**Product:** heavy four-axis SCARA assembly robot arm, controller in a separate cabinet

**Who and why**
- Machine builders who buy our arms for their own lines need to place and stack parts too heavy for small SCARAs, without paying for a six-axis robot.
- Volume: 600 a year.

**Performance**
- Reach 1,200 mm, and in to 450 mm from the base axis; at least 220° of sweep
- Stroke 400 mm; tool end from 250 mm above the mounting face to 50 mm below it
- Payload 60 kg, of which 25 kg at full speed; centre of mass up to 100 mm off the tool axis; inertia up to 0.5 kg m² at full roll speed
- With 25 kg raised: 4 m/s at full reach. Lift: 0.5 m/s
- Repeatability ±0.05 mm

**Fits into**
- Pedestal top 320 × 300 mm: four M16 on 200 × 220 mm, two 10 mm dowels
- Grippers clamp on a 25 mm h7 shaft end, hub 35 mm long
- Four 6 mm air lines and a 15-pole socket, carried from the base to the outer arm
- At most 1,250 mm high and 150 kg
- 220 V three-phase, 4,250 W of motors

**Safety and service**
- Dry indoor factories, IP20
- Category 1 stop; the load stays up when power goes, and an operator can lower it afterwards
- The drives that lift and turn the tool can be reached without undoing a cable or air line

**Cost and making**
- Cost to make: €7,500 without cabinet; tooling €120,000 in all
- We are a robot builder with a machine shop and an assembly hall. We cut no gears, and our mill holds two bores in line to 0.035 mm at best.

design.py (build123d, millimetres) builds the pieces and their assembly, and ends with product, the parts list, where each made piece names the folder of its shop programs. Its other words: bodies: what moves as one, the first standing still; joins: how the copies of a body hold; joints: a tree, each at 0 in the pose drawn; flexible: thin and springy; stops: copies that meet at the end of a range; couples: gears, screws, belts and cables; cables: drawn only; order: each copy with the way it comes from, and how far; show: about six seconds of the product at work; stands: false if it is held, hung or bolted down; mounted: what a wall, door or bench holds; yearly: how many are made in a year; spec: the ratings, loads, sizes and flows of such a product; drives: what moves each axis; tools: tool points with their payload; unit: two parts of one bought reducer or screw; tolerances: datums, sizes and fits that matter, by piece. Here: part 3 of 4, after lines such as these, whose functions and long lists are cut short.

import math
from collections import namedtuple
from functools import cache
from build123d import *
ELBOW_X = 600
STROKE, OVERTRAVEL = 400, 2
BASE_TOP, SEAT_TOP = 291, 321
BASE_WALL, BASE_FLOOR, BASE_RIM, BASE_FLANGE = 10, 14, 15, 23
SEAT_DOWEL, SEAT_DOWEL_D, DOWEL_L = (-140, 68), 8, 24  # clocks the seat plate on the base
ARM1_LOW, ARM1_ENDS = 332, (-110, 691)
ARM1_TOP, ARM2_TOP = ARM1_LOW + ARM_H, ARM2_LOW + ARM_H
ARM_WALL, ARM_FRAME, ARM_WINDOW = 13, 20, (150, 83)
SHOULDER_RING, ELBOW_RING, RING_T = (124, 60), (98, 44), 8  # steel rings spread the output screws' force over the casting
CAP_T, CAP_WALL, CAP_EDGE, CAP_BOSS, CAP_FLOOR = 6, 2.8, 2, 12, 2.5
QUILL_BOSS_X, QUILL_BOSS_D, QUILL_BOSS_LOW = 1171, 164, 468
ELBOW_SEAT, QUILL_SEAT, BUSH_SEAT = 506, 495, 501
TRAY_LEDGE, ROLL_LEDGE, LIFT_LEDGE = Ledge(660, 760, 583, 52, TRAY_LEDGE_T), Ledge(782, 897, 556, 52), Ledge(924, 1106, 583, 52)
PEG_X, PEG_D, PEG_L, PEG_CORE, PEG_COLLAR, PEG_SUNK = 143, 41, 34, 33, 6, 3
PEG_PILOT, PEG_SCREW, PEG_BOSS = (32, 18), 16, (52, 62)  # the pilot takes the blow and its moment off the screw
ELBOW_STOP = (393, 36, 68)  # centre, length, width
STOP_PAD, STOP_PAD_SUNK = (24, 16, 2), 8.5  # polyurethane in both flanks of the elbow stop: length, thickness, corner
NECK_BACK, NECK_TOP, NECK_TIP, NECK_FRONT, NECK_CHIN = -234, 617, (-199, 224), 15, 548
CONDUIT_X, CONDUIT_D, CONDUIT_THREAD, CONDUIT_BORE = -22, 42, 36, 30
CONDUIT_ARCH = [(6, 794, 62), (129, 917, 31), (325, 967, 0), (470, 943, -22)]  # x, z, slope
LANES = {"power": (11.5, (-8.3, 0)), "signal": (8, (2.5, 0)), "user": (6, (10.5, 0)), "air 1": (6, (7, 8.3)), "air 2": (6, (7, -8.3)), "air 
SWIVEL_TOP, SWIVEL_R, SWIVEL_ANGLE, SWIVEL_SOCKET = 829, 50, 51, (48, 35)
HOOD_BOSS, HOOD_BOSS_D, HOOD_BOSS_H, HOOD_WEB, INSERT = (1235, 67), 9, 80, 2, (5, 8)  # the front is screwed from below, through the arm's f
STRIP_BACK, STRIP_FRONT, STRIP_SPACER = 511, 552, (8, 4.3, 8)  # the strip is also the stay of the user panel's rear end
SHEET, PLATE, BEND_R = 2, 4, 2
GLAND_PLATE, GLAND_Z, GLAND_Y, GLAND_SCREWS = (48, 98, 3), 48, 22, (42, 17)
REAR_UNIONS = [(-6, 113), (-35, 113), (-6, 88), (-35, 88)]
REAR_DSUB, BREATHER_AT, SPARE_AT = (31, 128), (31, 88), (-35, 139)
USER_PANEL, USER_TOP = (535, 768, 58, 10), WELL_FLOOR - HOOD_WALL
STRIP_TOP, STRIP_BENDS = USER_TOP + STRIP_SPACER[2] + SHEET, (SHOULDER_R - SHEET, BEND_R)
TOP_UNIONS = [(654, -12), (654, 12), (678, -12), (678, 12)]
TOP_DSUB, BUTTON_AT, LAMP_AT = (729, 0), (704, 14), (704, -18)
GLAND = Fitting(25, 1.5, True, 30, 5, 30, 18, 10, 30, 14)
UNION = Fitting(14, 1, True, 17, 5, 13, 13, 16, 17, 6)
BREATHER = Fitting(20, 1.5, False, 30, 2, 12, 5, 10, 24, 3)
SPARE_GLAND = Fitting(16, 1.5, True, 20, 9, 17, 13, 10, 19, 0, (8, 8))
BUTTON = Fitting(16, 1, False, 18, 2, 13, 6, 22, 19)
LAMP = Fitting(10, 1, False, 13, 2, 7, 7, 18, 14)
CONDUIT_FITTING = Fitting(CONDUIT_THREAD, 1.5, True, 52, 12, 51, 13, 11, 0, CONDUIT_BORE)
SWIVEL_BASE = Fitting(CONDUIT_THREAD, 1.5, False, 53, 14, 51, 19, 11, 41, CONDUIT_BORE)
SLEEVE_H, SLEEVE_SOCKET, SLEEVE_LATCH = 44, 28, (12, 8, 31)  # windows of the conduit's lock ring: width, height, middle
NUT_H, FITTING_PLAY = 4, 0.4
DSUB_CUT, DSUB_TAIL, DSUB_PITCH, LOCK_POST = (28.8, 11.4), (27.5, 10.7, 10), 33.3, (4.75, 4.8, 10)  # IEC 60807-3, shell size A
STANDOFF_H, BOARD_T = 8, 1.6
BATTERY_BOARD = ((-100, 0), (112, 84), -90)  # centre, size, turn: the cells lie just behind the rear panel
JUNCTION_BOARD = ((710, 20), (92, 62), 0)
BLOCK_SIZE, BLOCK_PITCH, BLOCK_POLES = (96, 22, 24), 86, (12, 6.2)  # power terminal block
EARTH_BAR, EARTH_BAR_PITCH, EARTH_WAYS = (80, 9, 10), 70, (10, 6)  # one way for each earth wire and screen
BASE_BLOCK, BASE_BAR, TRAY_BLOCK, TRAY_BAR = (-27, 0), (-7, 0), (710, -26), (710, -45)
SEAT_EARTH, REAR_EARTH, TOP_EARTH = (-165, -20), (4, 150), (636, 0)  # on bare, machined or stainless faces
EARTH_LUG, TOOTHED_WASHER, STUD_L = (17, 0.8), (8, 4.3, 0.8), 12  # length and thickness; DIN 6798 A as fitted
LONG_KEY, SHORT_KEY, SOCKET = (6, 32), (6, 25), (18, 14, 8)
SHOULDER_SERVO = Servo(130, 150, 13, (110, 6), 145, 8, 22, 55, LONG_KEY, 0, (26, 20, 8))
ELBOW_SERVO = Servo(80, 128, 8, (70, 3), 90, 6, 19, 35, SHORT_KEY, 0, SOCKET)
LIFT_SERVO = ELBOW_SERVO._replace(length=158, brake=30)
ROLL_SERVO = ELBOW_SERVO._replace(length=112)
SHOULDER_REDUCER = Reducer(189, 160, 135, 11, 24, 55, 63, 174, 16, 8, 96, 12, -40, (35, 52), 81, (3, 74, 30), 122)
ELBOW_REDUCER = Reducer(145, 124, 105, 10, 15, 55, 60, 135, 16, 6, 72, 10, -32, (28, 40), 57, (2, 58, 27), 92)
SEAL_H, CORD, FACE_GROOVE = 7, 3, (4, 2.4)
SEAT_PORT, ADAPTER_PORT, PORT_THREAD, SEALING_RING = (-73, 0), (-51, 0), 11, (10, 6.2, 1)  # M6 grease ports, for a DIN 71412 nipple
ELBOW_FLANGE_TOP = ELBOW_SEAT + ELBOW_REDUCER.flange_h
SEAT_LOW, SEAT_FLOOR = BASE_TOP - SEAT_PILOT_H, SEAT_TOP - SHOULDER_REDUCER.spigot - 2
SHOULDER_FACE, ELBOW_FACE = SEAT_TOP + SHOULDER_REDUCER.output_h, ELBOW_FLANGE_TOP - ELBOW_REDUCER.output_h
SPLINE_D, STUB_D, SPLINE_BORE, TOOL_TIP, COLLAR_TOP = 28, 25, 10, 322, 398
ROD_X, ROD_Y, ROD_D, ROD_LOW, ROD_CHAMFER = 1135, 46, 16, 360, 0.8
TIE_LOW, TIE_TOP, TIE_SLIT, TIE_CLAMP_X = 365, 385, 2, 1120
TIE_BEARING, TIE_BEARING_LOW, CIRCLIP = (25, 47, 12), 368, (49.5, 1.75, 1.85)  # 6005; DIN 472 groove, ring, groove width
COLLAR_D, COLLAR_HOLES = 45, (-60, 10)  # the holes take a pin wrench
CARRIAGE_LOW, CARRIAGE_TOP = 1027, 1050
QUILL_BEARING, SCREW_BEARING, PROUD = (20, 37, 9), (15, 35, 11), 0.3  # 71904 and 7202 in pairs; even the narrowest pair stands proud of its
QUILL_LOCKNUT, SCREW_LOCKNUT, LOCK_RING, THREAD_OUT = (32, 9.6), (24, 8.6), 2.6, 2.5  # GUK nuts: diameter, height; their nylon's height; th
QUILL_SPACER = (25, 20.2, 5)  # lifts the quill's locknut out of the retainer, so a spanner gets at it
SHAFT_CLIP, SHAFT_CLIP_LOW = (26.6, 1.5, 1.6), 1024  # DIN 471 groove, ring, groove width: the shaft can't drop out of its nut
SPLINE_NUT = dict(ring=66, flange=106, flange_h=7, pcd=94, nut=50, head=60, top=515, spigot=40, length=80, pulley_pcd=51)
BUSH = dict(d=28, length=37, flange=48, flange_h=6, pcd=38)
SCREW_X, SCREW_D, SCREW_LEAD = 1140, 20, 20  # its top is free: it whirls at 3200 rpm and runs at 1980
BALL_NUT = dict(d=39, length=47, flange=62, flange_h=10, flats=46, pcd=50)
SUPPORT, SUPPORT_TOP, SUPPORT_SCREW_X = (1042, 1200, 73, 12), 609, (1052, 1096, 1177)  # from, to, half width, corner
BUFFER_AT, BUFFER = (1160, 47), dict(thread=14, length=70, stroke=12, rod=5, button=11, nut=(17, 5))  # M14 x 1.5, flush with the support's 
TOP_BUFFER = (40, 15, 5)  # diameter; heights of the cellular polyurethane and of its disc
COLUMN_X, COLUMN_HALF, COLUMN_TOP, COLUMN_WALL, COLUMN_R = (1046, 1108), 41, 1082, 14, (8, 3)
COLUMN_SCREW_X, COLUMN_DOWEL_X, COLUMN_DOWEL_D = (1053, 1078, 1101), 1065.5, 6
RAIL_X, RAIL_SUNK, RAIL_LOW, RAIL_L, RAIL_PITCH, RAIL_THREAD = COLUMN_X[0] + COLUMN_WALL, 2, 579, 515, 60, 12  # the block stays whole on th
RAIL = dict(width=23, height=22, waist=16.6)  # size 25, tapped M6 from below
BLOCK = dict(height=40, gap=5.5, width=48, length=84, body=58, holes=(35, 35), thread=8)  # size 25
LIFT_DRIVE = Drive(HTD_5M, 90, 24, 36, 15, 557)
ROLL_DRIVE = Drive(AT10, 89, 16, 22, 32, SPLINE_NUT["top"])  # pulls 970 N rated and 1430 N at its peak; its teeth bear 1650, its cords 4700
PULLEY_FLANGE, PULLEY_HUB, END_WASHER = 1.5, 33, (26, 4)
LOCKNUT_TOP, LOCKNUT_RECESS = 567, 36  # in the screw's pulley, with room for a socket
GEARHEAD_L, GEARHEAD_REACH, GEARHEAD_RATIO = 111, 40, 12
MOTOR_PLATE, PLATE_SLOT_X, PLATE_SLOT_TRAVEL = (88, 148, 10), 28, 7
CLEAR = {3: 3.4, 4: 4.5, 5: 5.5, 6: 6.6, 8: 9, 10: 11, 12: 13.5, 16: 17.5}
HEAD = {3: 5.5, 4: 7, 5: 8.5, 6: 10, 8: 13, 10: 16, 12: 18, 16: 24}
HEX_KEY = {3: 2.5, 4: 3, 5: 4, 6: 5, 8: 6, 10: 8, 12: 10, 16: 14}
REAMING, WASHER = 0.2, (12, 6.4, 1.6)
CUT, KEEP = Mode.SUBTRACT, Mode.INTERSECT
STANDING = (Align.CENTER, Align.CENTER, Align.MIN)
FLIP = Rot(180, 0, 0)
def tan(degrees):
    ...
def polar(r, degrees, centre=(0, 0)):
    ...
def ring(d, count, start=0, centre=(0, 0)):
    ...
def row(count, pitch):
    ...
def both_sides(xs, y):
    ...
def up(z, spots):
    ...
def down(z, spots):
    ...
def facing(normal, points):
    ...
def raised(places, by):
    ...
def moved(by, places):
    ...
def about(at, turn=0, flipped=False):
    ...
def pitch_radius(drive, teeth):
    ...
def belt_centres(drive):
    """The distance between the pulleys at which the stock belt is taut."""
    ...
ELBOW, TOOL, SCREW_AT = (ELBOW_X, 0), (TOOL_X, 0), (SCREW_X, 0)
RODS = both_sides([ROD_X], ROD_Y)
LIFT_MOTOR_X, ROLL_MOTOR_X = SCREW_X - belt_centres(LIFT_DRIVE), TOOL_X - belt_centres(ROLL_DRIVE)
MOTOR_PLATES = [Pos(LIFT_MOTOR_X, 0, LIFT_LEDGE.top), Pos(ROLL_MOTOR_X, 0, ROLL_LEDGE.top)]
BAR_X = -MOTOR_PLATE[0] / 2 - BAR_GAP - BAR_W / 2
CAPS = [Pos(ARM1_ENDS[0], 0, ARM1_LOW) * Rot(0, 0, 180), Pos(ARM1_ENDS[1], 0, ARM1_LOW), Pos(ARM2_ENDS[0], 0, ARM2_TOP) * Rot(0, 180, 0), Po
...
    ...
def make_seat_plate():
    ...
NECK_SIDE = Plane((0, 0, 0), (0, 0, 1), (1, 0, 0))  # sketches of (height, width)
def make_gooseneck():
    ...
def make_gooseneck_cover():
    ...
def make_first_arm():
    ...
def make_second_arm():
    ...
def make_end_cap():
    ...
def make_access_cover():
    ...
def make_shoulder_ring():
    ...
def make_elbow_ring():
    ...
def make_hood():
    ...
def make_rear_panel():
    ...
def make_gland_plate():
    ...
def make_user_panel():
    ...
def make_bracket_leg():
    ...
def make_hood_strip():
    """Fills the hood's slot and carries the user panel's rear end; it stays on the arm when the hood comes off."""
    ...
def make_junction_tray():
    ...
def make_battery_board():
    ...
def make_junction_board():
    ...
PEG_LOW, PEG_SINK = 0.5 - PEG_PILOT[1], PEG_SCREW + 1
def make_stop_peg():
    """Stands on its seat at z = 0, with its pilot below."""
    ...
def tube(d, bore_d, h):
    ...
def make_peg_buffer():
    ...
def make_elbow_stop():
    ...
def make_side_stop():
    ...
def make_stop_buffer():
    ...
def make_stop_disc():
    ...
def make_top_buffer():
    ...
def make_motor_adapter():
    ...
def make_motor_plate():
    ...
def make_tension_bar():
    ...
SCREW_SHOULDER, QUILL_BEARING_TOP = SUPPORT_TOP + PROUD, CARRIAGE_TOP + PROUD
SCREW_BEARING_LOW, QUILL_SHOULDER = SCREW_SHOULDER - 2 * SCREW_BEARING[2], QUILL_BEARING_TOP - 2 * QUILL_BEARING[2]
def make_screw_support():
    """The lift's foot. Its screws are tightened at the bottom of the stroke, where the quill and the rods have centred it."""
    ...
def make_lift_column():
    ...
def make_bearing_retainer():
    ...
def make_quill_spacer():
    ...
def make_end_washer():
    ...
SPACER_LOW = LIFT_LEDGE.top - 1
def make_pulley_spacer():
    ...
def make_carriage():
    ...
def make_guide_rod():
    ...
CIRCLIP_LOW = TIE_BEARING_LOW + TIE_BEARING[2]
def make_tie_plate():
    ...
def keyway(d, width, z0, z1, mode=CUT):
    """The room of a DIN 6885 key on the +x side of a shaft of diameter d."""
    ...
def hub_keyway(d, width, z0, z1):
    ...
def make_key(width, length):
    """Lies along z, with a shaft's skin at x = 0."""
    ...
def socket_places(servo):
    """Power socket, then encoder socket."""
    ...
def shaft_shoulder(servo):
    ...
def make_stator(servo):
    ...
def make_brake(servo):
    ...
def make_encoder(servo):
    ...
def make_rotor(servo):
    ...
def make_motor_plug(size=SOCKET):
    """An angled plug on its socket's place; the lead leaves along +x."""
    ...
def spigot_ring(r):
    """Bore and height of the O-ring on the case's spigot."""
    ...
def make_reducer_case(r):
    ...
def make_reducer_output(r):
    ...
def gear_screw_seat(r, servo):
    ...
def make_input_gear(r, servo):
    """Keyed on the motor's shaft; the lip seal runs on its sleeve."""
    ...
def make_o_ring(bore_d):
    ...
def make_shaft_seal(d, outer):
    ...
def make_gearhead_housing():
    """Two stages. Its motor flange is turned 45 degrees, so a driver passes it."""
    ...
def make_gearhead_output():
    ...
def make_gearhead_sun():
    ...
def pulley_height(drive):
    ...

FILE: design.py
def belt_geometry(drive):
    """The small pulley is at the origin, the large one on +x."""
    r1, r2, centres = pitch_radius(drive, drive.small), pitch_radius(drive, drive.large), belt_centres(drive)
    lean = math.asin((r2 - r1) / centres)
    return r1, r2, centres, lean, centres * math.cos(lean), r2 * (math.pi + 2 * lean)


def on_belt(drive, s, h):
    """The point s along the loop, clockwise from the top of the small pulley, and h outside the pitch line."""
    r1, r2, centres, lean, run, wrap = belt_geometry(drive)
    top, tilt = 90 + math.degrees(lean), math.degrees(lean)
    if s < run:
        return polar(s, tilt, polar(r1 + h, top))
    if s < run + wrap:
        return polar(r2 + h, top - math.degrees((s - run) / r2), (centres, 0))
    if s < 2 * run + wrap:
        return polar(s - run - wrap, 180 - tilt, polar(r2 + h, -top, (centres, 0)))
    return polar(r1 + h, -top - math.degrees((s - 2 * run - wrap) / r1))


def pulley_turns(drive):
    """The angles at which the small and the large pulley have a groove under a tooth of the belt."""
    r1, r2, _, lean, run, wrap = belt_geometry(drive)
    top, half = 90 + math.degrees(lean), drive.belt.pitch / 2
    return (-top - math.degrees((half - 2 * run - wrap) / r1)) % (360 / drive.small), (top - math.degrees((half - run) / r2)) % (360 / drive.large)


def both_flanks(half):
    return [(-u, depth) for u, depth in half[::-1]] + half


def make_belt(drive):
    (r1, r2, centres, lean, *_), b = belt_geometry(drive), drive.belt
    inside = [on_belt(drive, (k + 0.5) * b.pitch + u, -b.land - depth) for k in range(drive.teeth) for u, depth in both_flanks(b.tooth)]
    (x1, y1), (x2, y2) = polar(r1 + b.back, 90 + math.degrees(lean)), polar(r2 + b.back, 90 + math.degrees(lean), (centres, 0))
    with BuildPart() as belt:
        with BuildLine() as back:
            Line((x1, y1), (x2, y2))
            ThreePointArc((x2, y2), (centres + r2 + b.back, 0), (x2, -y2))
            Line((x2, -y2), (x1, -y1))
            ThreePointArc((x1, -y1), (-r1 - b.back, 0), (x1, y1))
        prism(Face(back.wire(), [Wire.make_polygon(inside)]), PULLEY_FLANGE + 1, PULLEY_FLANGE + 1 + drive.width)
    return belt.part


def toothed_rim(drive, teeth, flanged=True):
    r, h, groove = pitch_radius(drive, teeth) - drive.belt.land - 0.04, pulley_height(drive), both_flanks(drive.belt.groove)
    prism(outline([polar(r - depth, 360 * k / teeth + math.degrees(u / r)) for k in range(teeth) for u, depth in groove]), PULLEY_FLANGE, h - PULLEY_FLANGE)
    if flanged:
        for z in (0, h - PULLEY_FLANGE):
            disc(2 * r + 5, z, z + PULLEY_FLANGE)


def pulley_clamp(drive, ledge, reach):
    """Heights on a motor's pulley: where the end washer bears, 1 beyond the shaft's end, and where the shaft's shoulder does."""
    flange = ledge.top + MOTOR_PLATE[2] - drive.low
    return flange - reach - 1, flange - shaft_shoulder(LIFT_SERVO)


LIFT_CLAMP, ROLL_CLAMP = pulley_clamp(LIFT_DRIVE, LIFT_LEDGE, LIFT_SERVO.reach), pulley_clamp(ROLL_DRIVE, ROLL_LEDGE, GEARHEAD_REACH)


def make_motor_pulley(drive, clamp):
    seat, top = clamp
    with BuildPart() as pulley:
        toothed_rim(drive, drive.small)
        disc(PULLEY_HUB, pulley_height(drive), top)
        disc(END_WASHER[0] + 1, -1, seat, mode=CUT)
        disc(LIFT_SERVO.shaft, 0, top, mode=CUT)
        hub_keyway(LIFT_SERVO.shaft, LIFT_SERVO.key[0], 0, top)
    return pulley.part


SCREW_KEY, SCREW_KEY_TOP = (5, 12), SPACER_LOW - 1


def make_screw_pulley():
    """It has no flanges and its locknut is sunk, so the belt slides on from below; the motor's pulley guides the belt."""
    top = SPACER_LOW - LIFT_DRIVE.low
    with BuildPart() as pulley:
        toothed_rim(LIFT_DRIVE, LIFT_DRIVE.large, flanged=False)
        disc(PULLEY_HUB, pulley_height(LIFT_DRIVE) - PULLEY_FLANGE, top)
        disc(LOCKNUT_RECESS, 0, LOCKNUT_TOP - LIFT_DRIVE.low, mode=CUT)
        disc(SCREW_BEARING[0], 0, top, mode=CUT)
        hub_keyway(SCREW_BEARING[0], SCREW_KEY[0], 0, top)
    return pulley.part


SPLINE_PULLEY_SPOTS = ring(SPLINE_NUT["pulley_pcd"], 8)
SPLINE_PULLEY_HOLES = [Holes("counterbore", 4, up(pulley_height(ROLL_DRIVE), SPLINE_PULLEY_SPOTS), pulley_height(ROLL_DRIVE), 5)]
SPLINE_NUT_LOW = QUILL_BOSS_LOW + 2
SPLINE_NUT_TOP = SPLINE_NUT_LOW + SPLINE_NUT["length"]


def make_spline_pulley():
    h = pulley_height(ROLL_DRIVE)
    with BuildPart() as pulley:
        toothed_rim(ROLL_DRIVE, ROLL_DRIVE.large)
        disc(SPLINE_NUT["spigot"], 0, h, mode=CUT)
        cut_holes(SPLINE_PULLEY_HOLES)
    return pulley.part


QUILL_NUT_SEAT = QUILL_BEARING_TOP + QUILL_SPACER[2]
QUILL_TOP = QUILL_NUT_SEAT + QUILL_LOCKNUT[1] + THREAD_OUT

def make_spline_shaft():
    """Hollow, with four ball tracks. The stub is h7 with a flat for the tool's clamp hub, and k5 under the tie plate's bearing."""
    top, journal = QUILL_TOP, QUILL_BEARING[0]
    with BuildPart() as shaft:
        turned([(SPLINE_BORE, TOOL_TIP), (STUB_D - 2, TOOL_TIP), (STUB_D, TOOL_TIP + 1), (STUB_D, COLLAR_TOP), (SPLINE_D, COLLAR_TOP), (SPLINE_D, QUILL_SHOULDER - 4), (QUILL_SPACER[0], QUILL_SHOULDER), (journal, QUILL_SHOULDER), (journal, top - 1), (journal - 2, top), (SPLINE_BORE, top)])
        disc(4, COLLAR_TOP, QUILL_SHOULDER, ring(SPLINE_D, 4, 45), CUT)
        add(Pos(0, 0, SHAFT_CLIP_LOW) * tube(SPLINE_D + 1, SHAFT_CLIP[0], SHAFT_CLIP[2]), mode=CUT)
        slab((-10, 10), (STUB_D / 2 - 1, STUB_D), (TOOL_TIP + 8, TOOL_TIP + 32), CUT)
    return shaft.part


def spline_nut_profile(gap=0):
    n, low, neck = SPLINE_NUT, SPLINE_NUT_LOW, QUILL_SEAT + SPLINE_NUT["flange_h"] + 1
    d, race = n["nut"] + 2 * gap, n["nut"] + 6 + 2 * gap
    return [(0, low), (d, low), (d, low + 12 - gap), (race, low + 12 - gap), (race, low + 24 + gap), (d, low + 24 + gap), (d, neck), (n["head"], neck), (n["head"], n["top"]), (n["spigot"], n["top"]), (n["spigot"], SPLINE_NUT_TOP), (0, SPLINE_NUT_TOP)]


def make_spline_nut():
    with BuildPart() as nut:
        turned(spline_nut_profile())
        disc(SPLINE_D + 0.4, SPLINE_NUT_LOW, SPLINE_NUT_TOP, mode=CUT)
        disc(3.9, SPLINE_NUT_LOW + 4, SPLINE_NUT_TOP - 4, ring(SPLINE_D, 4, 45))  # the loaded rows of balls
        disc(4, SPLINE_NUT["top"] - 10, SPLINE_NUT["top"], SPLINE_PULLEY_SPOTS, CUT)
    return nut.part


def make_spline_ring():
    n, top = SPLINE_NUT, QUILL_SEAT + SPLINE_NUT["flange_h"]
    with BuildPart() as outer:
        disc(n["ring"], SPLINE_NUT_LOW, QUILL_SEAT)
        chamfer(outer.edges().sort_by(Axis.Z)[0], 0.5)
        disc(n["flange"], QUILL_SEAT, top)
        turned(spline_nut_profile(0.05), CUT)
        disc(CLEAR[5], QUILL_SEAT, top, ring(n["pcd"], 6), CUT)
    return outer.part


TOP_BUFFER_LOW = CARRIAGE_LOW + BALL_NUT["length"] + OVERTRAVEL
SCREW_LOW, SCREW_TOP = LOCKNUT_TOP - SCREW_LOCKNUT[1] - THREAD_OUT, TOP_BUFFER_LOW + TOP_BUFFER[1]


def make_ball_screw():
    """Its track runs out at the top, so the nut keeps its balls while it squeezes the buffer."""
    journal, low = SCREW_BEARING[0], SCREW_LOW
    with BuildPart() as screw:
        turned([(0, low), (journal - 2, low), (journal, low + 1), (journal, SCREW_SHOULDER), (SCREW_D, SCREW_SHOULDER), (SCREW_D, SCREW_TOP - 1), (SCREW_D - 2, SCREW_TOP), (0, SCREW_TOP)])
        keyway(journal, SCREW_KEY[0], SCREW_KEY_TOP - SCREW_KEY[1], SCREW_KEY_TOP)
        disc(6, SCREW_TOP - 15, SCREW_TOP, mode=CUT)
    return screw.part


def make_ball_nut():
    n = BALL_NUT
    with BuildPart() as nut:
        disc(n["flange"], 0, n["flange_h"])
        Box(n["flats"], n["flange"] + 2, n["flange_h"], align=STANDING, mode=KEEP)
        disc(n["d"], n["flange_h"], n["length"])
        chamfer(nut.edges().sort_by(Axis.Z)[-1], 0.8)
        disc(SCREW_D + 0.1, 0, n["length"], mode=CUT)
        disc(5, 0, n["flange_h"], NUT_SPOTS, CUT)
    return nut.part


def rail_section(play=0):
    w, n, h = RAIL["width"] / 2 + play, RAIL["waist"] / 2 + play, RAIL["height"]
    return symmetric([(-play, w), (0.45 * h, w), (0.58 * h, n), (0.68 * h, n), (0.8 * h, w), (0.95 * h + play, w), (h + play, w - 0.05 * h)])


def make_rail():
    """Lies along x, with its underside on z = 0."""
    with BuildPart() as rail:
        prism(rail_section(), -RAIL_L / 2, RAIL_L / 2, plane=NECK_SIDE)
        disc(6, 0, RAIL_THREAD, RAIL_SPOTS, CUT)
    return rail.part


def make_rail_block():
    b = BLOCK
    with BuildPart() as block:
        prism(rectangle(b["body"], b["width"]), b["gap"], b["height"])
        chamfer(block.edges().filter_by(Axis.X).group_by(Axis.Z)[-1], 0.8)
        prism(rectangle(b["length"], b["width"] - 1.5), b["gap"], b["height"] - 2)  # the end caps
        prism(rail_section(0.05), -b["length"], b["length"], CUT, NECK_SIDE)
        disc(6, b["height"] - b["thread"], b["height"], BLOCK_SPOTS, CUT)
    return block.part


def make_ball_bush():
    with BuildPart() as bush:
        disc(BUSH["d"], BUSH["flange_h"] - BUSH["length"], 0)
        chamfer(bush.edges().sort_by(Axis.Z)[0], 0.5)
        disc(BUSH["flange"], 0, BUSH["flange_h"])
        disc(ROD_D + 0.04, -BUSH["length"], BUSH["flange_h"], mode=CUT)
        cut_holes([Holes("counterbore", 4, up(BUSH["flange_h"], ring(BUSH["pcd"], 4, 45)), BUSH["flange_h"], 4)])
    return bush.part


def make_inner_ring(size):
    d, outer, width = size
    return tube(d + 0.32 * (outer - d), d, width)


def make_outer_ring(size):
    """With its balls and shields."""
    d, outer, width = size
    land, lip = d + 0.32 * (outer - d), outer - 0.28 * (outer - d)
    with BuildPart() as race:
        turned([(land, 0.3), (lip, 0.3), (lip, 0), (outer, 0), (outer, width), (lip, width), (lip, width - 0.3), (land, width - 0.3)])
    return race.part


def make_locknut(d, outer, h):
    """A slotted GUK nut; it bears on z = 0, and its rim is rolled over a nylon ring at the top."""
    body, rim = h - LOCK_RING, outer - 4.5
    with BuildPart() as nut:
        turned([(d, 0), (outer - 2, 0), (outer, 0.6), (outer, body), (rim, body), (rim, h - 0.8), (rim - 1.6, h), (d, h)])
        with PolarLocations(outer / 2, 4):
            Box(4, 4, body, align=STANDING, mode=CUT)
    return nut.part


def make_circlip():
    with BuildPart() as clip:
        disc(CIRCLIP[0], 0, CIRCLIP[1])
        disc(CIRCLIP[0] - 7, 0, CIRCLIP[1], [(0.9, 0)], CUT)
        slab((0, CIRCLIP[0]), (-5, 5), (0, CIRCLIP[1]), CUT)
    return clip.part


def make_shaft_clip():
    with BuildPart() as clip:
        disc(SHAFT_CLIP[0] + 5.2, 0, SHAFT_CLIP[1], [(0, 0.6)])
        disc(5, 0, SHAFT_CLIP[1], pair((0, -SHAFT_CLIP[0] / 2 - 1.6), 9))  # the lugs for the pliers
        disc(SHAFT_CLIP[0], 0, SHAFT_CLIP[1], mode=CUT)
        slab((-2.1, 2.1), (-SHAFT_CLIP[0], 0), (0, SHAFT_CLIP[1]), CUT)
    return clip.part


COLLAR_MID = (TIE_TOP + 0.5 + COLLAR_TOP) / 2
COLLAR_SCREW = facing((0, -1, 0), [(-17, -8, COLLAR_MID)])[0]


def make_clamp_collar():
    """Its nose bears on the inner ring of the tie plate's bearing."""
    with BuildPart() as collar:
        disc(COLLAR_D, TIE_TOP + 0.5, COLLAR_TOP)
        disc(STUB_D + 6, CIRCLIP_LOW, TIE_TOP + 0.5)
        disc(STUB_D, CIRCLIP_LOW, COLLAR_TOP, mode=CUT)
        slab((-COLLAR_D, 0), (-0.75, 0.75), (CIRCLIP_LOW, COLLAR_TOP), CUT)
        cut_holes([Holes("drill", 4, [Rot(0, 0, turn) * facing(AHEAD, [(COLLAR_D / 2, 0, COLLAR_MID)])[0] for turn in COLLAR_HOLES], 5)])
        cut_holes([Holes("drill", 9, raised([COLLAR_SCREW], 15), 15), Holes("clear", 5, [COLLAR_SCREW], 8), Holes("drill", 5, [COLLAR_SCREW], 30)])
    return collar.part


def make_lower_buffer():
    """A shock absorber's threaded body; it hangs from z = 0."""
    with BuildPart() as body:
        disc(BUFFER["thread"], -BUFFER["length"], 0)
        chamfer(body.edges().filter_by(GeomType.CIRCLE), 0.8)
        disc(BUFFER["rod"], -2 * BUFFER["stroke"], 0, mode=CUT)
        hexagon(HEX_KEY[8], -BUFFER["length"], 4 - BUFFER["length"], CUT)
    return body.part


def make_buffer_plunger():
    with BuildPart() as plunger:
        disc(BUFFER["rod"], -BUFFER["stroke"], BUFFER["stroke"])
        disc(BUFFER["button"], BUFFER["stroke"], BUFFER_TOP - SUPPORT_TOP)
    return plunger.part


def make_buffer_nut():
    across_flats, h = BUFFER["nut"]
    with BuildPart() as nut:
        hexagon(across_flats, 0, h)
        disc(BUFFER["thread"], 0, h, mode=CUT)
    return nut.part


def make_fitting(f):
    """A bulkhead part: its head bears on z = 0, its threaded tail goes through the panel."""
    with BuildPart() as fitting:
        if f.hex:
            hexagon(f.head, 0, f.head_h)
        else:
            disc(f.head, 0, f.head_h)
        disc(f.nose, f.head_h, f.height)
        chamfer(fitting.edges().sort_by(Axis.Z)[-1], min(2, (f.height - f.head_h) / 3))
        disc(f.thread, -f.tail, 0)
        if f.bore:
            disc(f.bore, -f.tail, f.height, mode=CUT)
        if f.socket:
            disc(f.socket[0], f.height - f.socket[1], f.height, mode=CUT)
    return fitting.part


def make_panel_nut(f):
    with BuildPart() as nut:
        hexagon(f.nut, 0, NUT_H)
        disc(f.thread, 0, NUT_H, mode=CUT)
    return nut.part


SWIVEL_END = polar(SWIVEL_R, SWIVEL_ANGLE, (-SWIVEL_R, SWIVEL_TOP - USER_TOP))
SWIVEL_MOUTH = polar(SWIVEL_SOCKET[1], 90 + SWIVEL_ANGLE, SWIVEL_END)


def swivel_collar(top):
    """The end that turns in a swivel's base."""
    turned([(CONDUIT_BORE, 4), (CONDUIT_D + 3, 4), (CONDUIT_D + 3, 9), (CONDUIT_D, 9), (CONDUIT_D, top), (CONDUIT_BORE, top)])


def make_conduit_sleeve():
    low = CONDUIT_FITTING.height + 0.3
    with BuildPart() as sleeve:
        swivel_collar(low)
        disc(CONDUIT_FITTING.nose, low, SLEEVE_H)
        chamfer(sleeve.edges().sort_by(Axis.Z)[-1], 2)
        disc(CONDUIT_BORE, low, SLEEVE_H, mode=CUT)
        disc(CONDUIT_D + 0.4, SLEEVE_H - SLEEVE_SOCKET, SLEEVE_H, mode=CUT)
        for plane in (Plane.XZ, Plane.YZ):
            prism(rectangle(*SLEEVE_LATCH[:2], 2, (0, SLEEVE_LATCH[2])), -CONDUIT_D, CONDUIT_D, CUT, plane)
    return sleeve.part


def make_swivel_elbow():
    top, (dx, dz) = SWIVEL_TOP - USER_TOP, polar(1, 90 + SWIVEL_ANGLE)
    mouth = Plane((SWIVEL_END[0], 0, SWIVEL_END[1]), z_dir=(dx, 0, dz))
    with BuildPart() as elbow:
        with BuildSketch(Plane.XY.offset(top)):
            Circle(CONDUIT_D / 2)
            Circle(CONDUIT_BORE / 2, mode=CUT)
        revolve(axis=Axis((-SWIVEL_R, 0, top), (0, -1, 0)), revolution_arc=SWIVEL_ANGLE)
        swivel_collar(top)
        with Locations(mouth):
            Cylinder(SWIVEL_SOCKET[0] / 2, SWIVEL_SOCKET[1], align=STANDING)
            Cylinder(CONDUIT_BORE / 2, SWIVEL_SOCKET[1], align=STANDING, mode=CUT)
        with Locations(mouth.offset(4)):
            Cylinder(CONDUIT_D / 2 + 0.2, SWIVEL_SOCKET[1], align=STANDING, mode=CUT)
    return elbow.part


def make_swivel_base(f):
    top = f.height
    with BuildPart() as base:
        add(make_fitting(f))
        turned([(0, 3.9), (CONDUIT_D + 3.3, 3.9), (CONDUIT_D + 3.3, 9.1), (CONDUIT_D + 0.3, 9.1), (CONDUIT_D + 0.3, top - 2), (CONDUIT_D + 1.5, top), (0, top)], CUT)
    return base.part


def make_cable_insert():
    """Grips each line of the bundle in a fitting's tail. Its holes are slit, so it goes round lines that have their plugs on."""
    with BuildPart() as insert:
        disc(CONDUIT_BORE + 0.6, -CONDUIT_FITTING.tail, -1)
        for d, lane in LANES.values():
            disc(d, -CONDUIT_FITTING.tail, -1, [lane], CUT)
            prism(about((*lane, 0), math.degrees(math.atan2(lane[1], lane[0]))) * span(0, CONDUIT_BORE, 0.15), -CONDUIT_FITTING.tail, -1, CUT)
    return insert.part


def make_dsub():
    """15-pole socket; its flange bears on z = 0 and lies along x."""
    with BuildPart() as dsub:
        prism(rectangle(39.2, 12.5, 1), 0, 1)
        prism(outline([(-12.3, 4, 2), (-11, -4, 2), (11, -4, 2), (12.3, 4, 2)][::-1]), 1, 7)
        prism(rectangle(*DSUB_TAIL[:2], 2.5), -DSUB_TAIL[2], 0)
        disc(1.1, 3, 7, [(2.77 * (k - 3.5), 1.42) for k in range(8)] + [(2.77 * (k - 3), -1.42) for k in range(7)], CUT)
        disc(3.2, 0, 1, pair((0, 0), DSUB_PITCH), CUT)
    return dsub.part


def make_terminal_block():
    length, width, h = BLOCK_SIZE
    with BuildPart() as block:
        slab((-length / 2, length / 2), (-width / 2, width / 2), (0, 5))
        slab((-length / 2 + 10, length / 2 - 10), (-width / 2, width / 2), (5, h))
        disc(4, h - 6, h, both_sides(row(*BLOCK_POLES), 8), CUT)
        disc(CLEAR[4], 0, 5, pair((0, 0), BLOCK_PITCH), CUT)
    return block.part


def make_earth_bar():
    length, width, h = EARTH_BAR
    with BuildPart() as bar:
        slab((-length / 2, length / 2), (-width / 2, width / 2), (0, 5))
        slab((-length / 2 + 10, length / 2 - 10), (-width / 2, width / 2), (5, h))
        disc(4, h - 6, h, [(x, 0) for x in row(*EARTH_WAYS)], CUT)
        disc(CLEAR[4], 0, 5, pair((0, 0), EARTH_BAR_PITCH), CUT)
    return bar.part


def make_earth_lug():
    length, t = EARTH_LUG
    with BuildPart() as lug:
        disc(8, 0, t)
        slab((0, 9), (-2.5, 2.5), (0, t))
        slab((9, length), (-2.5, 2.5), (0, 5))
        disc(4.3, 0, t, mode=CUT)
    return lug.part


def make_insert():
    with BuildPart() as insert:
        disc(INSERT[0], -INSERT[1], 0)
        disc(4, -INSERT[1], 0, mode=CUT)
    return insert.part


def make_stud(d, length):
    with BuildPart() as stud:
        turned([(0, 0), (d, 0), (d, length - 0.5), (d - 1, length), (0, length)])
    return stud.part


def make_standoff(across_flats, h, stud=6):
    with BuildPart() as standoff:
        hexagon(across_flats, 0, h)
        disc(3, -stud, 0)
        disc(3, h / 4, h, mode=CUT)
    return standoff.part


def make_nut(d, h, insert=0):
    """A hexagon nut; insert: the height of its nylon collar."""
    with BuildPart() as nut:
        hexagon(HEAD[d], 0, h)
        if insert:
            disc(HEAD[d] - 0.8, h, h + insert)
        disc(d, 0, h + insert, mode=CUT)
    return nut.part


def make_dowel(d, length):
    with BuildPart() as dowel:
        disc(d, 0, length)
        chamfer(dowel.edges().filter_by(GeomType.CIRCLE), 0.5)
    return dowel.part


def make_screw(standard, d, length):
    """The head bears on z = 0; a countersunk head ends there."""
    tip = [(0, -length), (0.8 * d, -length), (d, -length + 0.1 * d)]
    head = {
        "ISO4762": [(d, 0), (HEAD[d], 0), (HEAD[d], 0.9 * d), (HEAD[d] - 0.2 * d, d), (0, d)],
        "ISO7380": [(d, 0), (1.9 * d, 0), (1.9 * d, 0.1 * d), (1.55 * d, 0.35 * d), (0.9 * d, 0.55 * d), (0, 0.55 * d)],
        "ISO10642": [(d, -0.62 * d), (2.24 * d, 0), (0, 0)],
    }[standard]
    key = HEX_KEY[d] if standard == "ISO4762" else 0.625 * d
    with BuildPart() as screw:
        turned(tip + head)
        hexagon(key, head[-1][1] - 0.45 * d, head[-1][1], CUT)
    return screw.part


# ======== Where the copies stand

LIFT_TURNS, ROLL_TURNS = pulley_turns(LIFT_DRIVE), pulley_turns(ROLL_DRIVE)
SHOULDER_UNIT, ELBOW_UNIT = about((0, 0, SEAT_TOP)), about((*ELBOW, ELBOW_FLANGE_TOP), flipped=True)
SHOULDER_MOTOR = about((0, 0, SEAT_TOP + SHOULDER_REDUCER.motor_z), 90)
ELBOW_MOTOR = about((*ELBOW, ELBOW_FLANGE_TOP + ADAPTER_H), 90, True)
LIFT_FLANGE, GEARHEAD_FLANGE = ((x, 0, ledge.top + MOTOR_PLATE[2]) for x, ledge in ((LIFT_MOTOR_X, LIFT_LEDGE), (ROLL_MOTOR_X, ROLL_LEDGE)))
LIFT_MOTOR, LIFT_ROTOR = about(LIFT_FLANGE, -90, True), about(LIFT_FLANGE, LIFT_TURNS[0], True)
GEARHEAD, GEARHEAD_OUTPUT = about(GEARHEAD_FLANGE, 0, True), about(GEARHEAD_FLANGE, ROLL_TURNS[0], True)
ROLL_MOTOR = about((ROLL_MOTOR_X, 0, GEARHEAD_FLANGE[2] + GEARHEAD_L), -135, True)
LIFT_PULLEY, ROLL_PULLEY = about((LIFT_MOTOR_X, 0, LIFT_DRIVE.low), LIFT_TURNS[0]), about((ROLL_MOTOR_X, 0, ROLL_DRIVE.low), ROLL_TURNS[0])
LIFT_SCREW, QUILL = about((*SCREW_AT, 0), LIFT_TURNS[1]), about((*TOOL, 0), ROLL_TURNS[1])
MOTORS = {"Shoulder": (SHOULDER_SERVO, SHOULDER_MOTOR), "Elbow": (ELBOW_SERVO, ELBOW_MOTOR), "Lift": (LIFT_SERVO, LIFT_MOTOR), "Roll": (ROLL_SERVO, ROLL_MOTOR)}
PLUGS = {name: moved(place, socket_places(servo)) for name, (servo, place) in MOTORS.items()}
RETAINERS = [Pos(*SCREW_AT, SCREW_SHOULDER), Pos(*TOOL, QUILL_BEARING_TOP)]
SCREW_BEARINGS = [Pos(*SCREW_AT, SCREW_BEARING_LOW + k * SCREW_BEARING[2]) for k in (0, 1)]
QUILL_BEARINGS = [Pos(*TOOL, QUILL_SHOULDER + k * QUILL_BEARING[2]) for k in (0, 1)]
PEG = Pos(PEG_X, 0, ARM1_LOW + PEG_SUNK) * FLIP
END_WASHERS = [LIFT_PULLEY * Pos(0, 0, LIFT_CLAMP[0]) * FLIP, ROLL_PULLEY * Pos(0, 0, ROLL_CLAMP[0]) * FLIP]
STOP_PADS = up(ARM1_TOP, both_sides([ELBOW_STOP[0]], ELBOW_STOP[2] / 2 - STOP_PAD_SUNK + STOP_PAD[1] / 2))
GLANDS = on_panel([(side * GLAND_Y, GLAND_Z) for side in (-1, 1)], 2 * SHEET)
UNIONS = on_panel(REAR_UNIONS) + up(USER_TOP, TOP_UNIONS)
DSUBS = [*on_panel([REAR_DSUB]), about((*TOP_DSUB, USER_TOP), 90)]
POSTS = [moved(place, up(0, pair((0, 0), DSUB_PITCH))) for place in DSUBS]
BATTERY_Z, JUNCTION_Z = BASE_FLOOR + STANDOFF_H, TRAY_TOP + STANDOFF_H
EARTH_STUD = on_panel([REAR_EARTH])[0] * FLIP
EARTH_SEATS = [about((*SEAT_EARTH, BASE_TOP), 0, True), about((*TOP_EARTH, USER_TOP - PLATE), -90, True), EARTH_STUD * Pos(0, 0, SHEET)]
EARTH_LUGS = raised(EARTH_SEATS, TOOTHED_WASHER[2])
BLOCKS = [about((*BASE_BLOCK, BASE_FLOOR), 90), Pos(*TRAY_BLOCK, TRAY_TOP)]
EARTH_BARS = [about((*BASE_BAR, BASE_FLOOR), 90), Pos(*TRAY_BAR, TRAY_TOP)]


def behind(places, t):
    """Locknuts on the far side of a panel t thick."""
    return [place * Pos(0, 0, -t) * FLIP for place in places]


def seats(holes):
    """Where the heads bear in a row of clearance holes."""
    return raised(holes.places, -(holes.depth if holes.kind == "spot" else holes.sink))


def motor_screws(servo, place):
    return moved(place, down(-servo.flange, motor_spots(servo)))


GEAR_SEATS = [unit * Pos(0, 0, gear_screw_seat(r, s)) for unit, r, s in ((SHOULDER_UNIT, SHOULDER_REDUCER, SHOULDER_SERVO), (ELBOW_UNIT, ELBOW_REDUCER, ELBOW_SERVO))]
GREASE_PORTS = [*down(SEAT_LOW, [SEAT_PORT]), *RINGS, Pos(*ELBOW, ELBOW_FLANGE_TOP + ADAPTER_H) * Pos(*ADAPTER_PORT)]  # two for each reducer: in and out
PLATE_SEATS = on_each(MOTOR_PLATES, up(MOTOR_PLATE[2], SLOT_SPOTS))


def key_on(place, servo, reach=None):
    return place * Pos(servo.shaft / 2, 0, (reach or servo.reach) - 2)


CAP, BUTTON_HEAD, SUNK = "ISO4762", "ISO7380", "ISO10642"
# Every screw of the drives, guides and stops goes in with medium thread lock; the grease plugs seal on copper rings.
# The output screws stand within their O-rings, so they and their steel rings are set in liquid sealant.
SCREWS = {  # standard, thread, length, places
    "Seat screw": (CAP, 8, 35, seats(SEAT_HOLES[0])),
    "Shoulder motor screw": (CAP, 8, 25, motor_screws(SHOULDER_SERVO, SHOULDER_MOTOR)),
    "Shoulder case screw, thread lock": (CAP, 8, 40, up(SEAT_TOP + SHOULDER_REDUCER.flange_h, SHOULDER_CASE_SPOTS)),
    "Shoulder arm screw, thread lock": (CAP, SHOULDER_REDUCER.out_bolt, 45, raised(ARM1_HOLES[0].places, RING_T)),
    "Gear screw, thread lock": (CAP, 6, 30, raised(GEAR_SEATS, SEALING_RING[2])),
    "Grease plug": (CAP, 6, 10, raised(GREASE_PORTS, SEALING_RING[2])),
    "Elbow case screw, thread lock": (CAP, 6, 60, up(ELBOW_FLANGE_TOP + ADAPTER_H, ELBOW_CASE_SPOTS)),
    "Elbow arm screw, thread lock": (CAP, ELBOW_REDUCER.out_bolt, 45, raised(ARM1_HOLES[1].places, RING_T)),
    "Elbow motor screw": (CAP, 6, 20, motor_screws(ELBOW_SERVO, ELBOW_MOTOR)),
    "Roll motor screw": (CAP, 6, 20, motor_screws(ROLL_SERVO, ROLL_MOTOR)),
    "Flange screw": (CAP, 6, 16, motor_screws(LIFT_SERVO, LIFT_MOTOR) + motor_screws(ROLL_SERVO, GEARHEAD)),
    "Plate screw": (CAP, 6, 20, raised(PLATE_SEATS, WASHER[2])),
    "Bar screw": (CAP, 5, 20, on_each(MOTOR_PLATES, up(MOTOR_PLATE[2], BAR_SPOTS))),
    "Tension screw": (CAP, 5, 25, on_each(MOTOR_PLATES, moved(Pos(BAR_X, 0, 0), BAR_HOLES[1].places))),
    "Pulley screw, thread lock": (CAP, 6, 16, raised(END_WASHERS, END_WASHER[1])),
    "Support screw": (CAP, 6, 30, seats(SUPPORT_HOLES[0])),
    "Column screw": (CAP, 6, 35, seats(SUPPORT_HOLES[1])),
    "Rail screw": (CAP, 6, 25, moved(RAIL_AT, down(-COLUMN_WALL, RAIL_SPOTS))),
    "Carriage screw": (CAP, 6, 16, seats(CARRIAGE_HOLES[2])),
    "Retainer screw": (SUNK, 4, 12, on_each(RETAINERS, RETAINER_HOLES[0].places)),
    "Spline ring screw": (CAP, 5, 16, up(QUILL_SEAT + SPLINE_NUT["flange_h"], SPLINE_SPOTS)),
    "Spline pulley screw": (CAP, 4, 40, moved(QUILL * Pos(0, 0, ROLL_DRIVE.low), seats(SPLINE_PULLEY_HOLES[0]))),
    "Bush screw, thread lock": (CAP, 4, 12, up(BUSH_SEAT + BUSH["flange_h"] - 4, BUSH_SPOTS)),
    "Nut screw": (CAP, 5, 20, seats(CARRIAGE_HOLES[0])),
    "Rod screw": (CAP, 6, 30, seats(CARRIAGE_HOLES[1])),
    "Stop disc screw": (SUNK, 6, 16, [Pos(*SCREW_AT, SCREW_TOP + TOP_BUFFER[2])]),
    "Clamp screw": (CAP, 5, 20, [*seats(TIE_HOLES[1]), QUILL * COLLAR_SCREW]),
    "Peg screw": (CAP, PEG_SCREW, 60, [PEG * Pos(0, 0, PEG_L - PEG_SINK)]),
    "Stop screw": (CAP, 6, 20, moved(ELBOW_STOP_AT, seats(ELBOW_STOP_HOLES[0])) + on_each(SIDE_STOPS, seats(SIDE_STOP_HOLES[0]))),
    "Gooseneck screw": (SUNK, 6, 20, NECK_HOLES[0].places),
    "Gooseneck cover screw": (BUTTON_HEAD, 3, 6, raised(NECK_COVER_PLACES, SHEET)),
    "Panel screw": (BUTTON_HEAD, 4, 10, on_panel(PANEL_SPOTS)),
    "Gland plate screw": (BUTTON_HEAD, 4, 10, on_panel(GLAND_SPOTS, 2 * SHEET)),
    "Board screw": (BUTTON_HEAD, 3, 6, board_holes(BATTERY_BOARD, BATTERY_Z + BOARD_T) + board_holes(JUNCTION_BOARD, JUNCTION_Z + BOARD_T)),
    "Block screw": (CAP, 4, 10, on_each(BLOCKS, up(5, pair((0, 0), BLOCK_PITCH)))),
    "Earth bar screw": (CAP, 4, 10, on_each(EARTH_BARS, up(5, pair((0, 0), EARTH_BAR_PITCH)))),
    "Earth screw": (BUTTON_HEAD, 4, 6, raised(EARTH_LUGS[:2], EARTH_LUG[1])),
    "Tray screw": (CAP, 5, 16, up(TRAY_TOP + SHEET, TRAY_SPOTS)),
    "Strip screw": (BUTTON_HEAD, 4, 10, up(ARM2_TOP + SHEET, STRIP_FOOT_SPOTS)),
    "Strip head screw": (BUTTON_HEAD, 4, 16, up(STRIP_TOP, STRIP_HEAD_SPOTS)),
    "User panel screw": (SUNK, 4, 12, USER_PANEL_HOLES[0].places),
    "Cover screw": (SUNK, 4, 12, on_each(COVERS, COVER_HOLES[0].places)),
    "Cap screw": (BUTTON_HEAD, 4, 10, on_each(CAPS, raised(CAP_SEATS, CAP_FLOOR))),

    "Hood screw": (BUTTON_HEAD, 4, 8, HOOD_HOLES[0].places),
    "Hood front screw": (CAP, 4, 20, down(ARM2_TOP - ARM_WALL, HOOD_BOSSES)),
}


def screws(name):
    *size, places = SCREWS[name]
    screw = make_screw(*size)
    return [place * screw for place in places]


def copies(piece, places):
    return [place * piece for place in places]


if __name__ == "__main__":
    assembly = Compound(children=[
        Location() * make_base(),  # Base-1
        Location() * make_seat_plate(),  # Seat plate-1
        Pos(*SEAT_DOWEL, BASE_TOP - DOWEL_L / 2) * make_dowel(SEAT_DOWEL_D, DOWEL_L),  # Seat dowel-1
        Location() * make_gooseneck(),  # Gooseneck-1
        Location() * make_gooseneck_cover(),  # Gooseneck cover-1
        Location() * make_rear_panel(),  # Rear panel-1
        on_panel([(0, GLAND_Z)])[0] * make_gland_plate(),  # Gland plate-1
        Location() * make_first_arm(),  # First arm-1
        RINGS[0] * make_shoulder_ring(),  # Shoulder ring-1
        RINGS[1] * make_elbow_ring(),  # Elbow ring-1
        Location() * make_second_arm(),  # Second arm-1
        Location() * make_hood(),  # Hood-1
        *copies(make_insert(), down(ARM2_TOP, HOOD_BOSSES)),  # Hood insert
        Location() * make_hood_strip(),  # Hood strip-1
        *copies(tube(*STRIP_SPACER), up(USER_TOP, STRIP_HEAD_SPOTS)),  # Strip spacer
        *copies(make_end_cap(), CAPS),  # End cap
        *copies(make_access_cover(), COVERS),  # Access cover
        PEG * make_stop_peg(),  # Stop peg-1
        PEG * Pos(0, 0, PEG_COLLAR) * make_peg_buffer(),  # Peg buffer-1
        ELBOW_STOP_AT * make_elbow_stop(),  # Elbow stop-1
        *copies(make_stop_buffer(), STOP_PADS),  # Stop buffer
        *copies(make_side_stop(), SIDE_STOPS),  # Side stop
        SHOULDER_MOTOR * make_stator(SHOULDER_SERVO),  # Shoulder motor-1
        SHOULDER_MOTOR * make_rotor(SHOULDER_SERVO),  # Shoulder rotor-1
        SHOULDER_MOTOR * make_encoder(SHOULDER_SERVO),  # Shoulder encoder-1
        *copies(make_key(*LONG_KEY), [key_on(SHOULDER_MOTOR, SHOULDER_SERVO), key_on(GEARHEAD_OUTPUT, ROLL_SERVO, GEARHEAD_REACH)]),  # Long key
        SHOULDER_UNIT * make_reducer_case(SHOULDER_REDUCER),  # Shoulder reducer case-1
        SHOULDER_UNIT * make_reducer_output(SHOULDER_REDUCER),  # Shoulder reducer output-1
        SHOULDER_UNIT * Rot(0, 0, 90) * make_input_gear(SHOULDER_REDUCER, SHOULDER_SERVO),  # Shoulder input gear-1
        SHOULDER_UNIT * Pos(0, 0, -SHOULDER_REDUCER.spigot - 2 - SEAL_H) * make_shaft_seal(*SHOULDER_REDUCER.seal),  # Shoulder shaft seal-1
        SHOULDER_UNIT * Pos(0, 0, spigot_ring(SHOULDER_REDUCER)[1]) * make_o_ring(spigot_ring(SHOULDER_REDUCER)[0]),  # Shoulder case O-ring-1
        Pos(0, 0, SHOULDER_FACE + FACE_GROOVE[1] / 2) * make_o_ring(SHOULDER_REDUCER.face_ring),  # Shoulder output O-ring-1
        Pos(*ELBOW, ELBOW_FLANGE_TOP) * make_motor_adapter(),  # Motor adapter-1
        ELBOW_MOTOR * make_stator(ELBOW_SERVO),  # Elbow motor-1
        ELBOW_MOTOR * make_rotor(ELBOW_SERVO),  # Elbow rotor-1
        ELBOW_MOTOR * make_encoder(ELBOW_SERVO),  # Elbow encoder-1
        ELBOW_UNIT * make_reducer_case(ELBOW_REDUCER),  # Elbow reducer case-1
        ELBOW_UNIT * make_reducer_output(ELBOW_REDUCER),  # Elbow reducer output-1
        ELBOW_UNIT * Rot(0, 0, -90) * make_input_gear(ELBOW_REDUCER, ELBOW_SERVO),  # Elbow input gear-1
        ELBOW_UNIT * Pos(0, 0, -ELBOW_REDUCER.spigot - 1 - SEAL_H) * make_shaft_seal(*ELBOW_REDUCER.seal),  # Elbow shaft seal-1
        ELBOW_UNIT * Pos(0, 0, spigot_ring(ELBOW_REDUCER)[1]) * make_o_ring(spigot_ring(ELBOW_REDUCER)[0]),  # Elbow case O-ring-1
        Pos(*ELBOW, ELBOW_FACE - FACE_GROOVE[1] / 2) * make_o_ring(ELBOW_REDUCER.face_ring),  # Elbow output O-ring-1
        *copies(make_key(*SHORT_KEY), [key_on(place, ELBOW_SERVO) for place in (ELBOW_MOTOR, LIFT_ROTOR, ROLL_MOTOR)]),  # Motor key
        *copies(tube(*SEALING_RING), GEAR_SEATS + GREASE_PORTS),  # Sealing ring
        *copies(make_motor_plate(), MOTOR_PLATES),  # Motor plate
        *copies(tube(*WASHER), PLATE_SEATS),  # Plate washer
        *copies(make_tension_bar(), [place * Pos(BAR_X, 0, 0) for place in MOTOR_PLATES]),  # Tension bar
        LIFT_MOTOR * make_stator(LIFT_SERVO),  # Lift motor-1
        LIFT_ROTOR * make_rotor(LIFT_SERVO),  # Lift rotor-1
        LIFT_MOTOR * make_brake(LIFT_SERVO),  # Lift brake-1
        LIFT_MOTOR * make_encoder(LIFT_SERVO),  # Lift encoder-1
        LIFT_PULLEY * make_motor_pulley(LIFT_DRIVE, LIFT_CLAMP),  # Lift motor pulley-1
        *copies(make_end_washer(), END_WASHERS),  # End washer
        Pos(LIFT_MOTOR_X, 0, LIFT_DRIVE.low) * make_belt(LIFT_DRIVE),  # Lift belt-1
        LIFT_SCREW * Pos(0, 0, LIFT_DRIVE.low) * make_screw_pulley(),  # Lift pulley-1
        LIFT_SCREW * Pos(SCREW_BEARING[0] / 2, 0, SCREW_KEY_TOP) * make_key(*SCREW_KEY),  # Pulley key-1
        LIFT_SCREW * Pos(0, 0, SPACER_LOW) * make_pulley_spacer(),  # Pulley spacer-1
        LIFT_SCREW * Pos(0, 0, LOCKNUT_TOP) * FLIP * make_locknut(SCREW_BEARING[0], *SCREW_LOCKNUT),  # Pulley locknut-1
        LIFT_SCREW * make_ball_screw(),  # Ball screw-1
        Pos(*SCREW_AT, CARRIAGE_LOW) * make_ball_nut(),  # Ball nut-1
        Location() * make_screw_support(),  # Screw support-1
        *copies(make_dowel(COLUMN_DOWEL_D, DOWEL_L), up(SUPPORT_TOP - DOWEL_L / 2, COLUMN_DOWELS)),  # Support dowel
        Location() * make_lift_column(),  # Lift column-1
        RAIL_AT * make_rail(),  # Lift rail-1
        BLOCK_AT * make_rail_block(),  # Rail block-1
        *copies(make_inner_ring(SCREW_BEARING), SCREW_BEARINGS),  # Lift bearing inner
        *copies(make_outer_ring(SCREW_BEARING), SCREW_BEARINGS),  # Lift bearing outer
        *copies(make_bearing_retainer(), RETAINERS),  # Bearing retainer
        *copies(make_lower_buffer(), up(SUPPORT_TOP, BUFFERS)),  # Lower buffer
        *copies(make_buffer_plunger(), up(SUPPORT_TOP, BUFFERS)),  # Buffer plunger
        *copies(make_buffer_nut(), down(LIFT_LEDGE.top, BUFFERS)),  # Buffer nut
        Pos(*SCREW_AT, TOP_BUFFER_LOW) * make_top_buffer(),  # Top buffer-1
        Pos(*SCREW_AT, SCREW_TOP) * make_stop_disc(),  # Stop disc-1
        Location() * make_carriage(),  # Carriage-1
        *copies(make_guide_rod(), up(ROD_LOW, RODS)),  # Guide rod
        *copies(make_ball_bush(), up(BUSH_SEAT, RODS)),  # Ball bush
        Location() * make_tie_plate(),  # Tie plate-1
        Pos(*TOOL, TIE_BEARING_LOW) * make_inner_ring(TIE_BEARING),  # Tie bearing inner-1
        Pos(*TOOL, TIE_BEARING_LOW) * make_outer_ring(TIE_BEARING),  # Tie bearing outer-1
        Pos(*TOOL, CIRCLIP_LOW) * make_circlip(),  # Circlip-1
        QUILL * make_clamp_collar(),  # Clamp collar-1
        QUILL * make_spline_shaft(),  # Spline shaft-1
        QUILL * Pos(0, 0, SHAFT_CLIP_LOW) * make_shaft_clip(),  # Shaft circlip-1
        QUILL * make_spline_nut(),  # Spline nut-1
        Pos(*TOOL) * make_spline_ring(),  # Spline bearing ring-1
        QUILL * Pos(0, 0, ROLL_DRIVE.low) * make_spline_pulley(),  # Spline pulley-1
        *copies(make_inner_ring(QUILL_BEARING), QUILL_BEARINGS),  # Quill bearing inner
        *copies(make_outer_ring(QUILL_BEARING), QUILL_BEARINGS),  # Quill bearing outer
        QUILL * Pos(0, 0, QUILL_BEARING_TOP) * make_quill_spacer(),  # Quill spacer-1
        QUILL * Pos(0, 0, QUILL_NUT_SEAT) * make_locknut(QUILL_BEARING[0], *QUILL_LOCKNUT),  # Quill locknut-1
        ROLL_MOTOR * make_stator(ROLL_SERVO),  # Roll motor-1
        ROLL_MOTOR * make_rotor(ROLL_SERVO),  # Roll rotor-1
        ROLL_MOTOR * make_encoder(ROLL_SERVO),  # Roll encoder-1
        GEARHEAD * make_gearhead_housing(),  # Gearhead housing-1
        GEARHEAD_OUTPUT * make_gearhead_output(),  # Gearhead output-1
        ROLL_MOTOR * Pos(0, 0, GEARHEAD_L) * make_gearhead_sun(),  # Gearhead sun-1
        ROLL_PULLEY * make_motor_pulley(ROLL_DRIVE, ROLL_CLAMP),  # Gearhead pulley-1
        Pos(ROLL_MOTOR_X, 0, ROLL_DRIVE.low) * make_belt(ROLL_DRIVE),  # Roll belt-1
        PLUGS["Shoulder"][0] * make_motor_plug(SHOULDER_SERVO.socket),  # Shoulder power plug-1
        *copies(make_motor_plug(), [PLUGS[axis][0] for axis in ("Elbow", "Lift", "Roll")]),  # Power plug
        *copies(make_motor_plug(), [places[1] for places in PLUGS.values()]),  # Encoder plug
        Location() * make_junction_tray(),  # Junction tray-1
        *copies(make_bracket_leg(), LEGS),  # Bracket leg
        Location() * make_user_panel(),  # User panel-1
        board_at(BATTERY_BOARD, BATTERY_Z) * make_battery_board(),  # Battery board-1
        board_at(JUNCTION_BOARD, JUNCTION_Z) * make_junction_board(),  # Junction board-1
        *copies(make_standoff(HEAD[3], STANDOFF_H), board_holes(BATTERY_BOARD, BASE_FLOOR) + board_holes(JUNCTION_BOARD, TRAY_TOP)),  # Standoff
        *copies(make_terminal_block(), BLOCKS),  # Terminal block
        *copies(make_earth_lug(), EARTH_LUGS),  # Earth terminal
        *copies(make_earth_bar(), EARTH_BARS),  # Earth bar
        *copies(tube(*TOOTHED_WASHER), EARTH_SEATS),  # Toothed washer
        EARTH_STUD * make_stud(4, STUD_L),  # Earth stud-1
        *copies(make_fitting(GLAND), GLANDS),  # Cable gland
        *copies(make_panel_nut(GLAND), behind(GLANDS, SHEET)),  # Gland nut
        *copies(make_fitting(UNION), UNIONS),  # Air union
        *copies(make_panel_nut(UNION), behind(UNIONS[:4], SHEET) + behind(UNIONS[4:], PLATE)),  # Union nut
        *copies(make_dsub(), DSUBS),  # User socket
        *copies(make_standoff(*LOCK_POST), raised(POSTS[0] + POSTS[1], 1)),  # Lock post
        *copies(make_nut(3, 2.4), [place * Rot(0, 0, 30) for place in behind(POSTS[0], SHEET) + behind(POSTS[1], PLATE)]),  # Post nut
        *copies(make_nut(4, 3.2, 1.8), behind(on_panel(GLAND_SPOTS), SHEET) + behind(USER_PANEL_HOLES[0].places, PLATE + SHEET) + raised(EARTH_LUGS[2:], EARTH_LUG[1])),  # Sheet nut
        *copies(make_fitting(BREATHER), on_panel([BREATHER_AT])),  # Breather
        *copies(make_panel_nut(BREATHER), behind(on_panel([BREATHER_AT]), SHEET)),  # Breather nut
        *copies(make_fitting(SPARE_GLAND), on_panel([SPARE_AT])),  # Spare gland
        *copies(make_panel_nut(SPARE_GLAND), behind(on_panel([SPARE_AT]), SHEET)),  # Spare gland nut
        Pos(*BUTTON_AT, USER_TOP) * make_fitting(BUTTON),  # Brake button-1
        *copies(make_panel_nut(BUTTON), behind(up(USER_TOP, [BUTTON_AT]), PLATE)),  # Button nut
        Pos(*LAMP_AT, USER_TOP) * make_fitting(LAMP),  # Status lamp-1
        *copies(make_panel_nut(LAMP), behind(up(USER_TOP, [LAMP_AT]), PLATE)),  # Lamp nut
        Pos(CONDUIT_X, 0, NECK_TOP) * make_swivel_base(CONDUIT_FITTING),  # Conduit fitting-1
        Pos(CONDUIT_X, 0, NECK_TOP) * make_conduit_sleeve(),  # Conduit sleeve-1
        Pos(*ELBOW, USER_TOP) * make_swivel_base(SWIVEL_BASE),  # Swivel base-1
        *copies(make_panel_nut(SWIVEL_BASE), behind(up(USER_TOP, [ELBOW]), PLATE)),  # Swivel nut
        Pos(*ELBOW, USER_TOP) * make_swivel_elbow(),  # Swivel elbow-1
        *copies(make_cable_insert(), [about((CONDUIT_X, 0, NECK_TOP), 180), Pos(*ELBOW, USER_TOP)]),  # Cable insert
        *screws("Seat screw"),  # Seat screw
        *screws("Shoulder motor screw"),  # Shoulder motor screw
        *screws("Shoulder case screw, thread lock"),  # Shoulder case screw, thread lock
        *screws("Shoulder arm screw, thread lock"),  # Shoulder arm screw, thread lock
        *screws("Gear screw, thread lock"),  # Gear screw, thread lock
        *screws("Grease plug"),  # Grease plug
        *screws("Elbow case screw, thread lock"),  # Elbow case screw, thread lock
        *screws("Elbow arm screw, thread lock"),  # Elbow arm screw, thread lock
        *screws("Elbow motor screw"),  # Elbow motor screw
        *screws("Roll motor screw"),  # Roll motor screw
        *screws("Flange screw"),  # Flange screw
        *screws("Plate screw"),  # Plate screw
        *screws("Bar screw"),  # Bar screw
        *screws("Tension screw"),  # Tension screw
        *screws("Pulley screw, thread lock"),  # Pulley screw, thread lock
        *screws("Support screw"),  # Support screw
        *screws("Column screw"),  # Column screw
        *screws("Rail screw"),  # Rail screw
        *screws("Carriage screw"),  # Carriage screw
        *screws("Retainer screw"),  # Retainer screw
        *screws("Spline ring screw"),  # Spline ring screw
        *screws("Spline pulley screw"),  # Spline pulley screw
        *screws("Bush screw, thread lock"),  # Bush screw, thread lock
        *screws("Nut screw"),  # Nut screw
        *screws("Rod screw"),  # Rod screw
        *screws("Stop disc screw"),  # Stop disc screw
        *screws("Clamp screw"),  # Clamp screw
        *screws("Peg screw"),  # Peg screw
        *screws("Stop screw"),  # Stop screw
        *screws("Gooseneck screw"),  # Gooseneck screw
        *screws("Gooseneck cover screw"),  # Gooseneck cover screw
        *screws("Panel screw"),  # Panel screw
        *screws("Gland plate screw"),  # Gland plate screw
        *screws("Board screw"),  # Board screw
        *screws("Block screw"),  # Block screw
        *screws("Earth bar screw"),  # Earth bar screw
        *screws("Earth screw"),  # Earth screw
        *screws("Tray screw"),  # Tray screw
        *screws("Strip screw"),  # Strip screw
        *screws("Strip head screw"),  # Strip head screw
        *screws("User panel screw"),  # User panel screw
        *screws("Cover screw"),  # Cover screw
        *screws("Cap screw"),  # Cap screw
        *screws("Hood screw"),  # Hood screw
        *screws("Hood front screw"),  # Hood front screw
    ])


# ======== Harness


def run(body, corners, radius):
    """A cable along straights between the corners, bent at that radius."""
    points = [Vector(c) for c in corners]
    ways = [(b - a).normalized() for a, b in zip(points, points[1:])]
    stations = [(points[0], ways[0])]
    for point, a, b in zip(points[1:], ways, ways[1:]):
        lead = radius * tan(a.get_angle(b) / 2)
        stations += [(point - a * lead, a), (point + b * lead, b)]
    stations.append((points[-1], ways[-1]))
    kept = [s for k, s in enumerate(stations) if k == 0 or (s[0] - stations[k - 1][0]).length > 1]
    return [[body, list(point), list(way)] for point, way in kept]


def station(body, xz, slope, lane=(0, 0)):
    """A point of the bundle; lane: out of its arch, and across."""
    (x, z), (dx, dz) = polar(lane[0], slope + 90, xz), polar(1, slope)
    return [body, [x, lane[1], z], [dx, 0, dz]]


def arch(lane=(0, 0)):
    """From swivel to swivel; the arch rides with the first arm."""
    return [
        station("neck swivel", (CONDUIT_X, NECK_TOP + SLEEVE_H), 90, lane),
        *(station("first arm", (x, z), slope, lane) for x, z, slope in CONDUIT_ARCH),
        station("swivel", (ELBOW_X + SWIVEL_MOUTH[0], USER_TOP + SWIVEL_MOUTH[1]), SWIVEL_ANGLE - 90, lane),
    ]


BUNDLE_X, BUNDLE_ENTRY, BUNDLE_EXIT, LOOP_H = NECK_BACK + 15.5, (-172, 250), USER_TOP - 14, 42
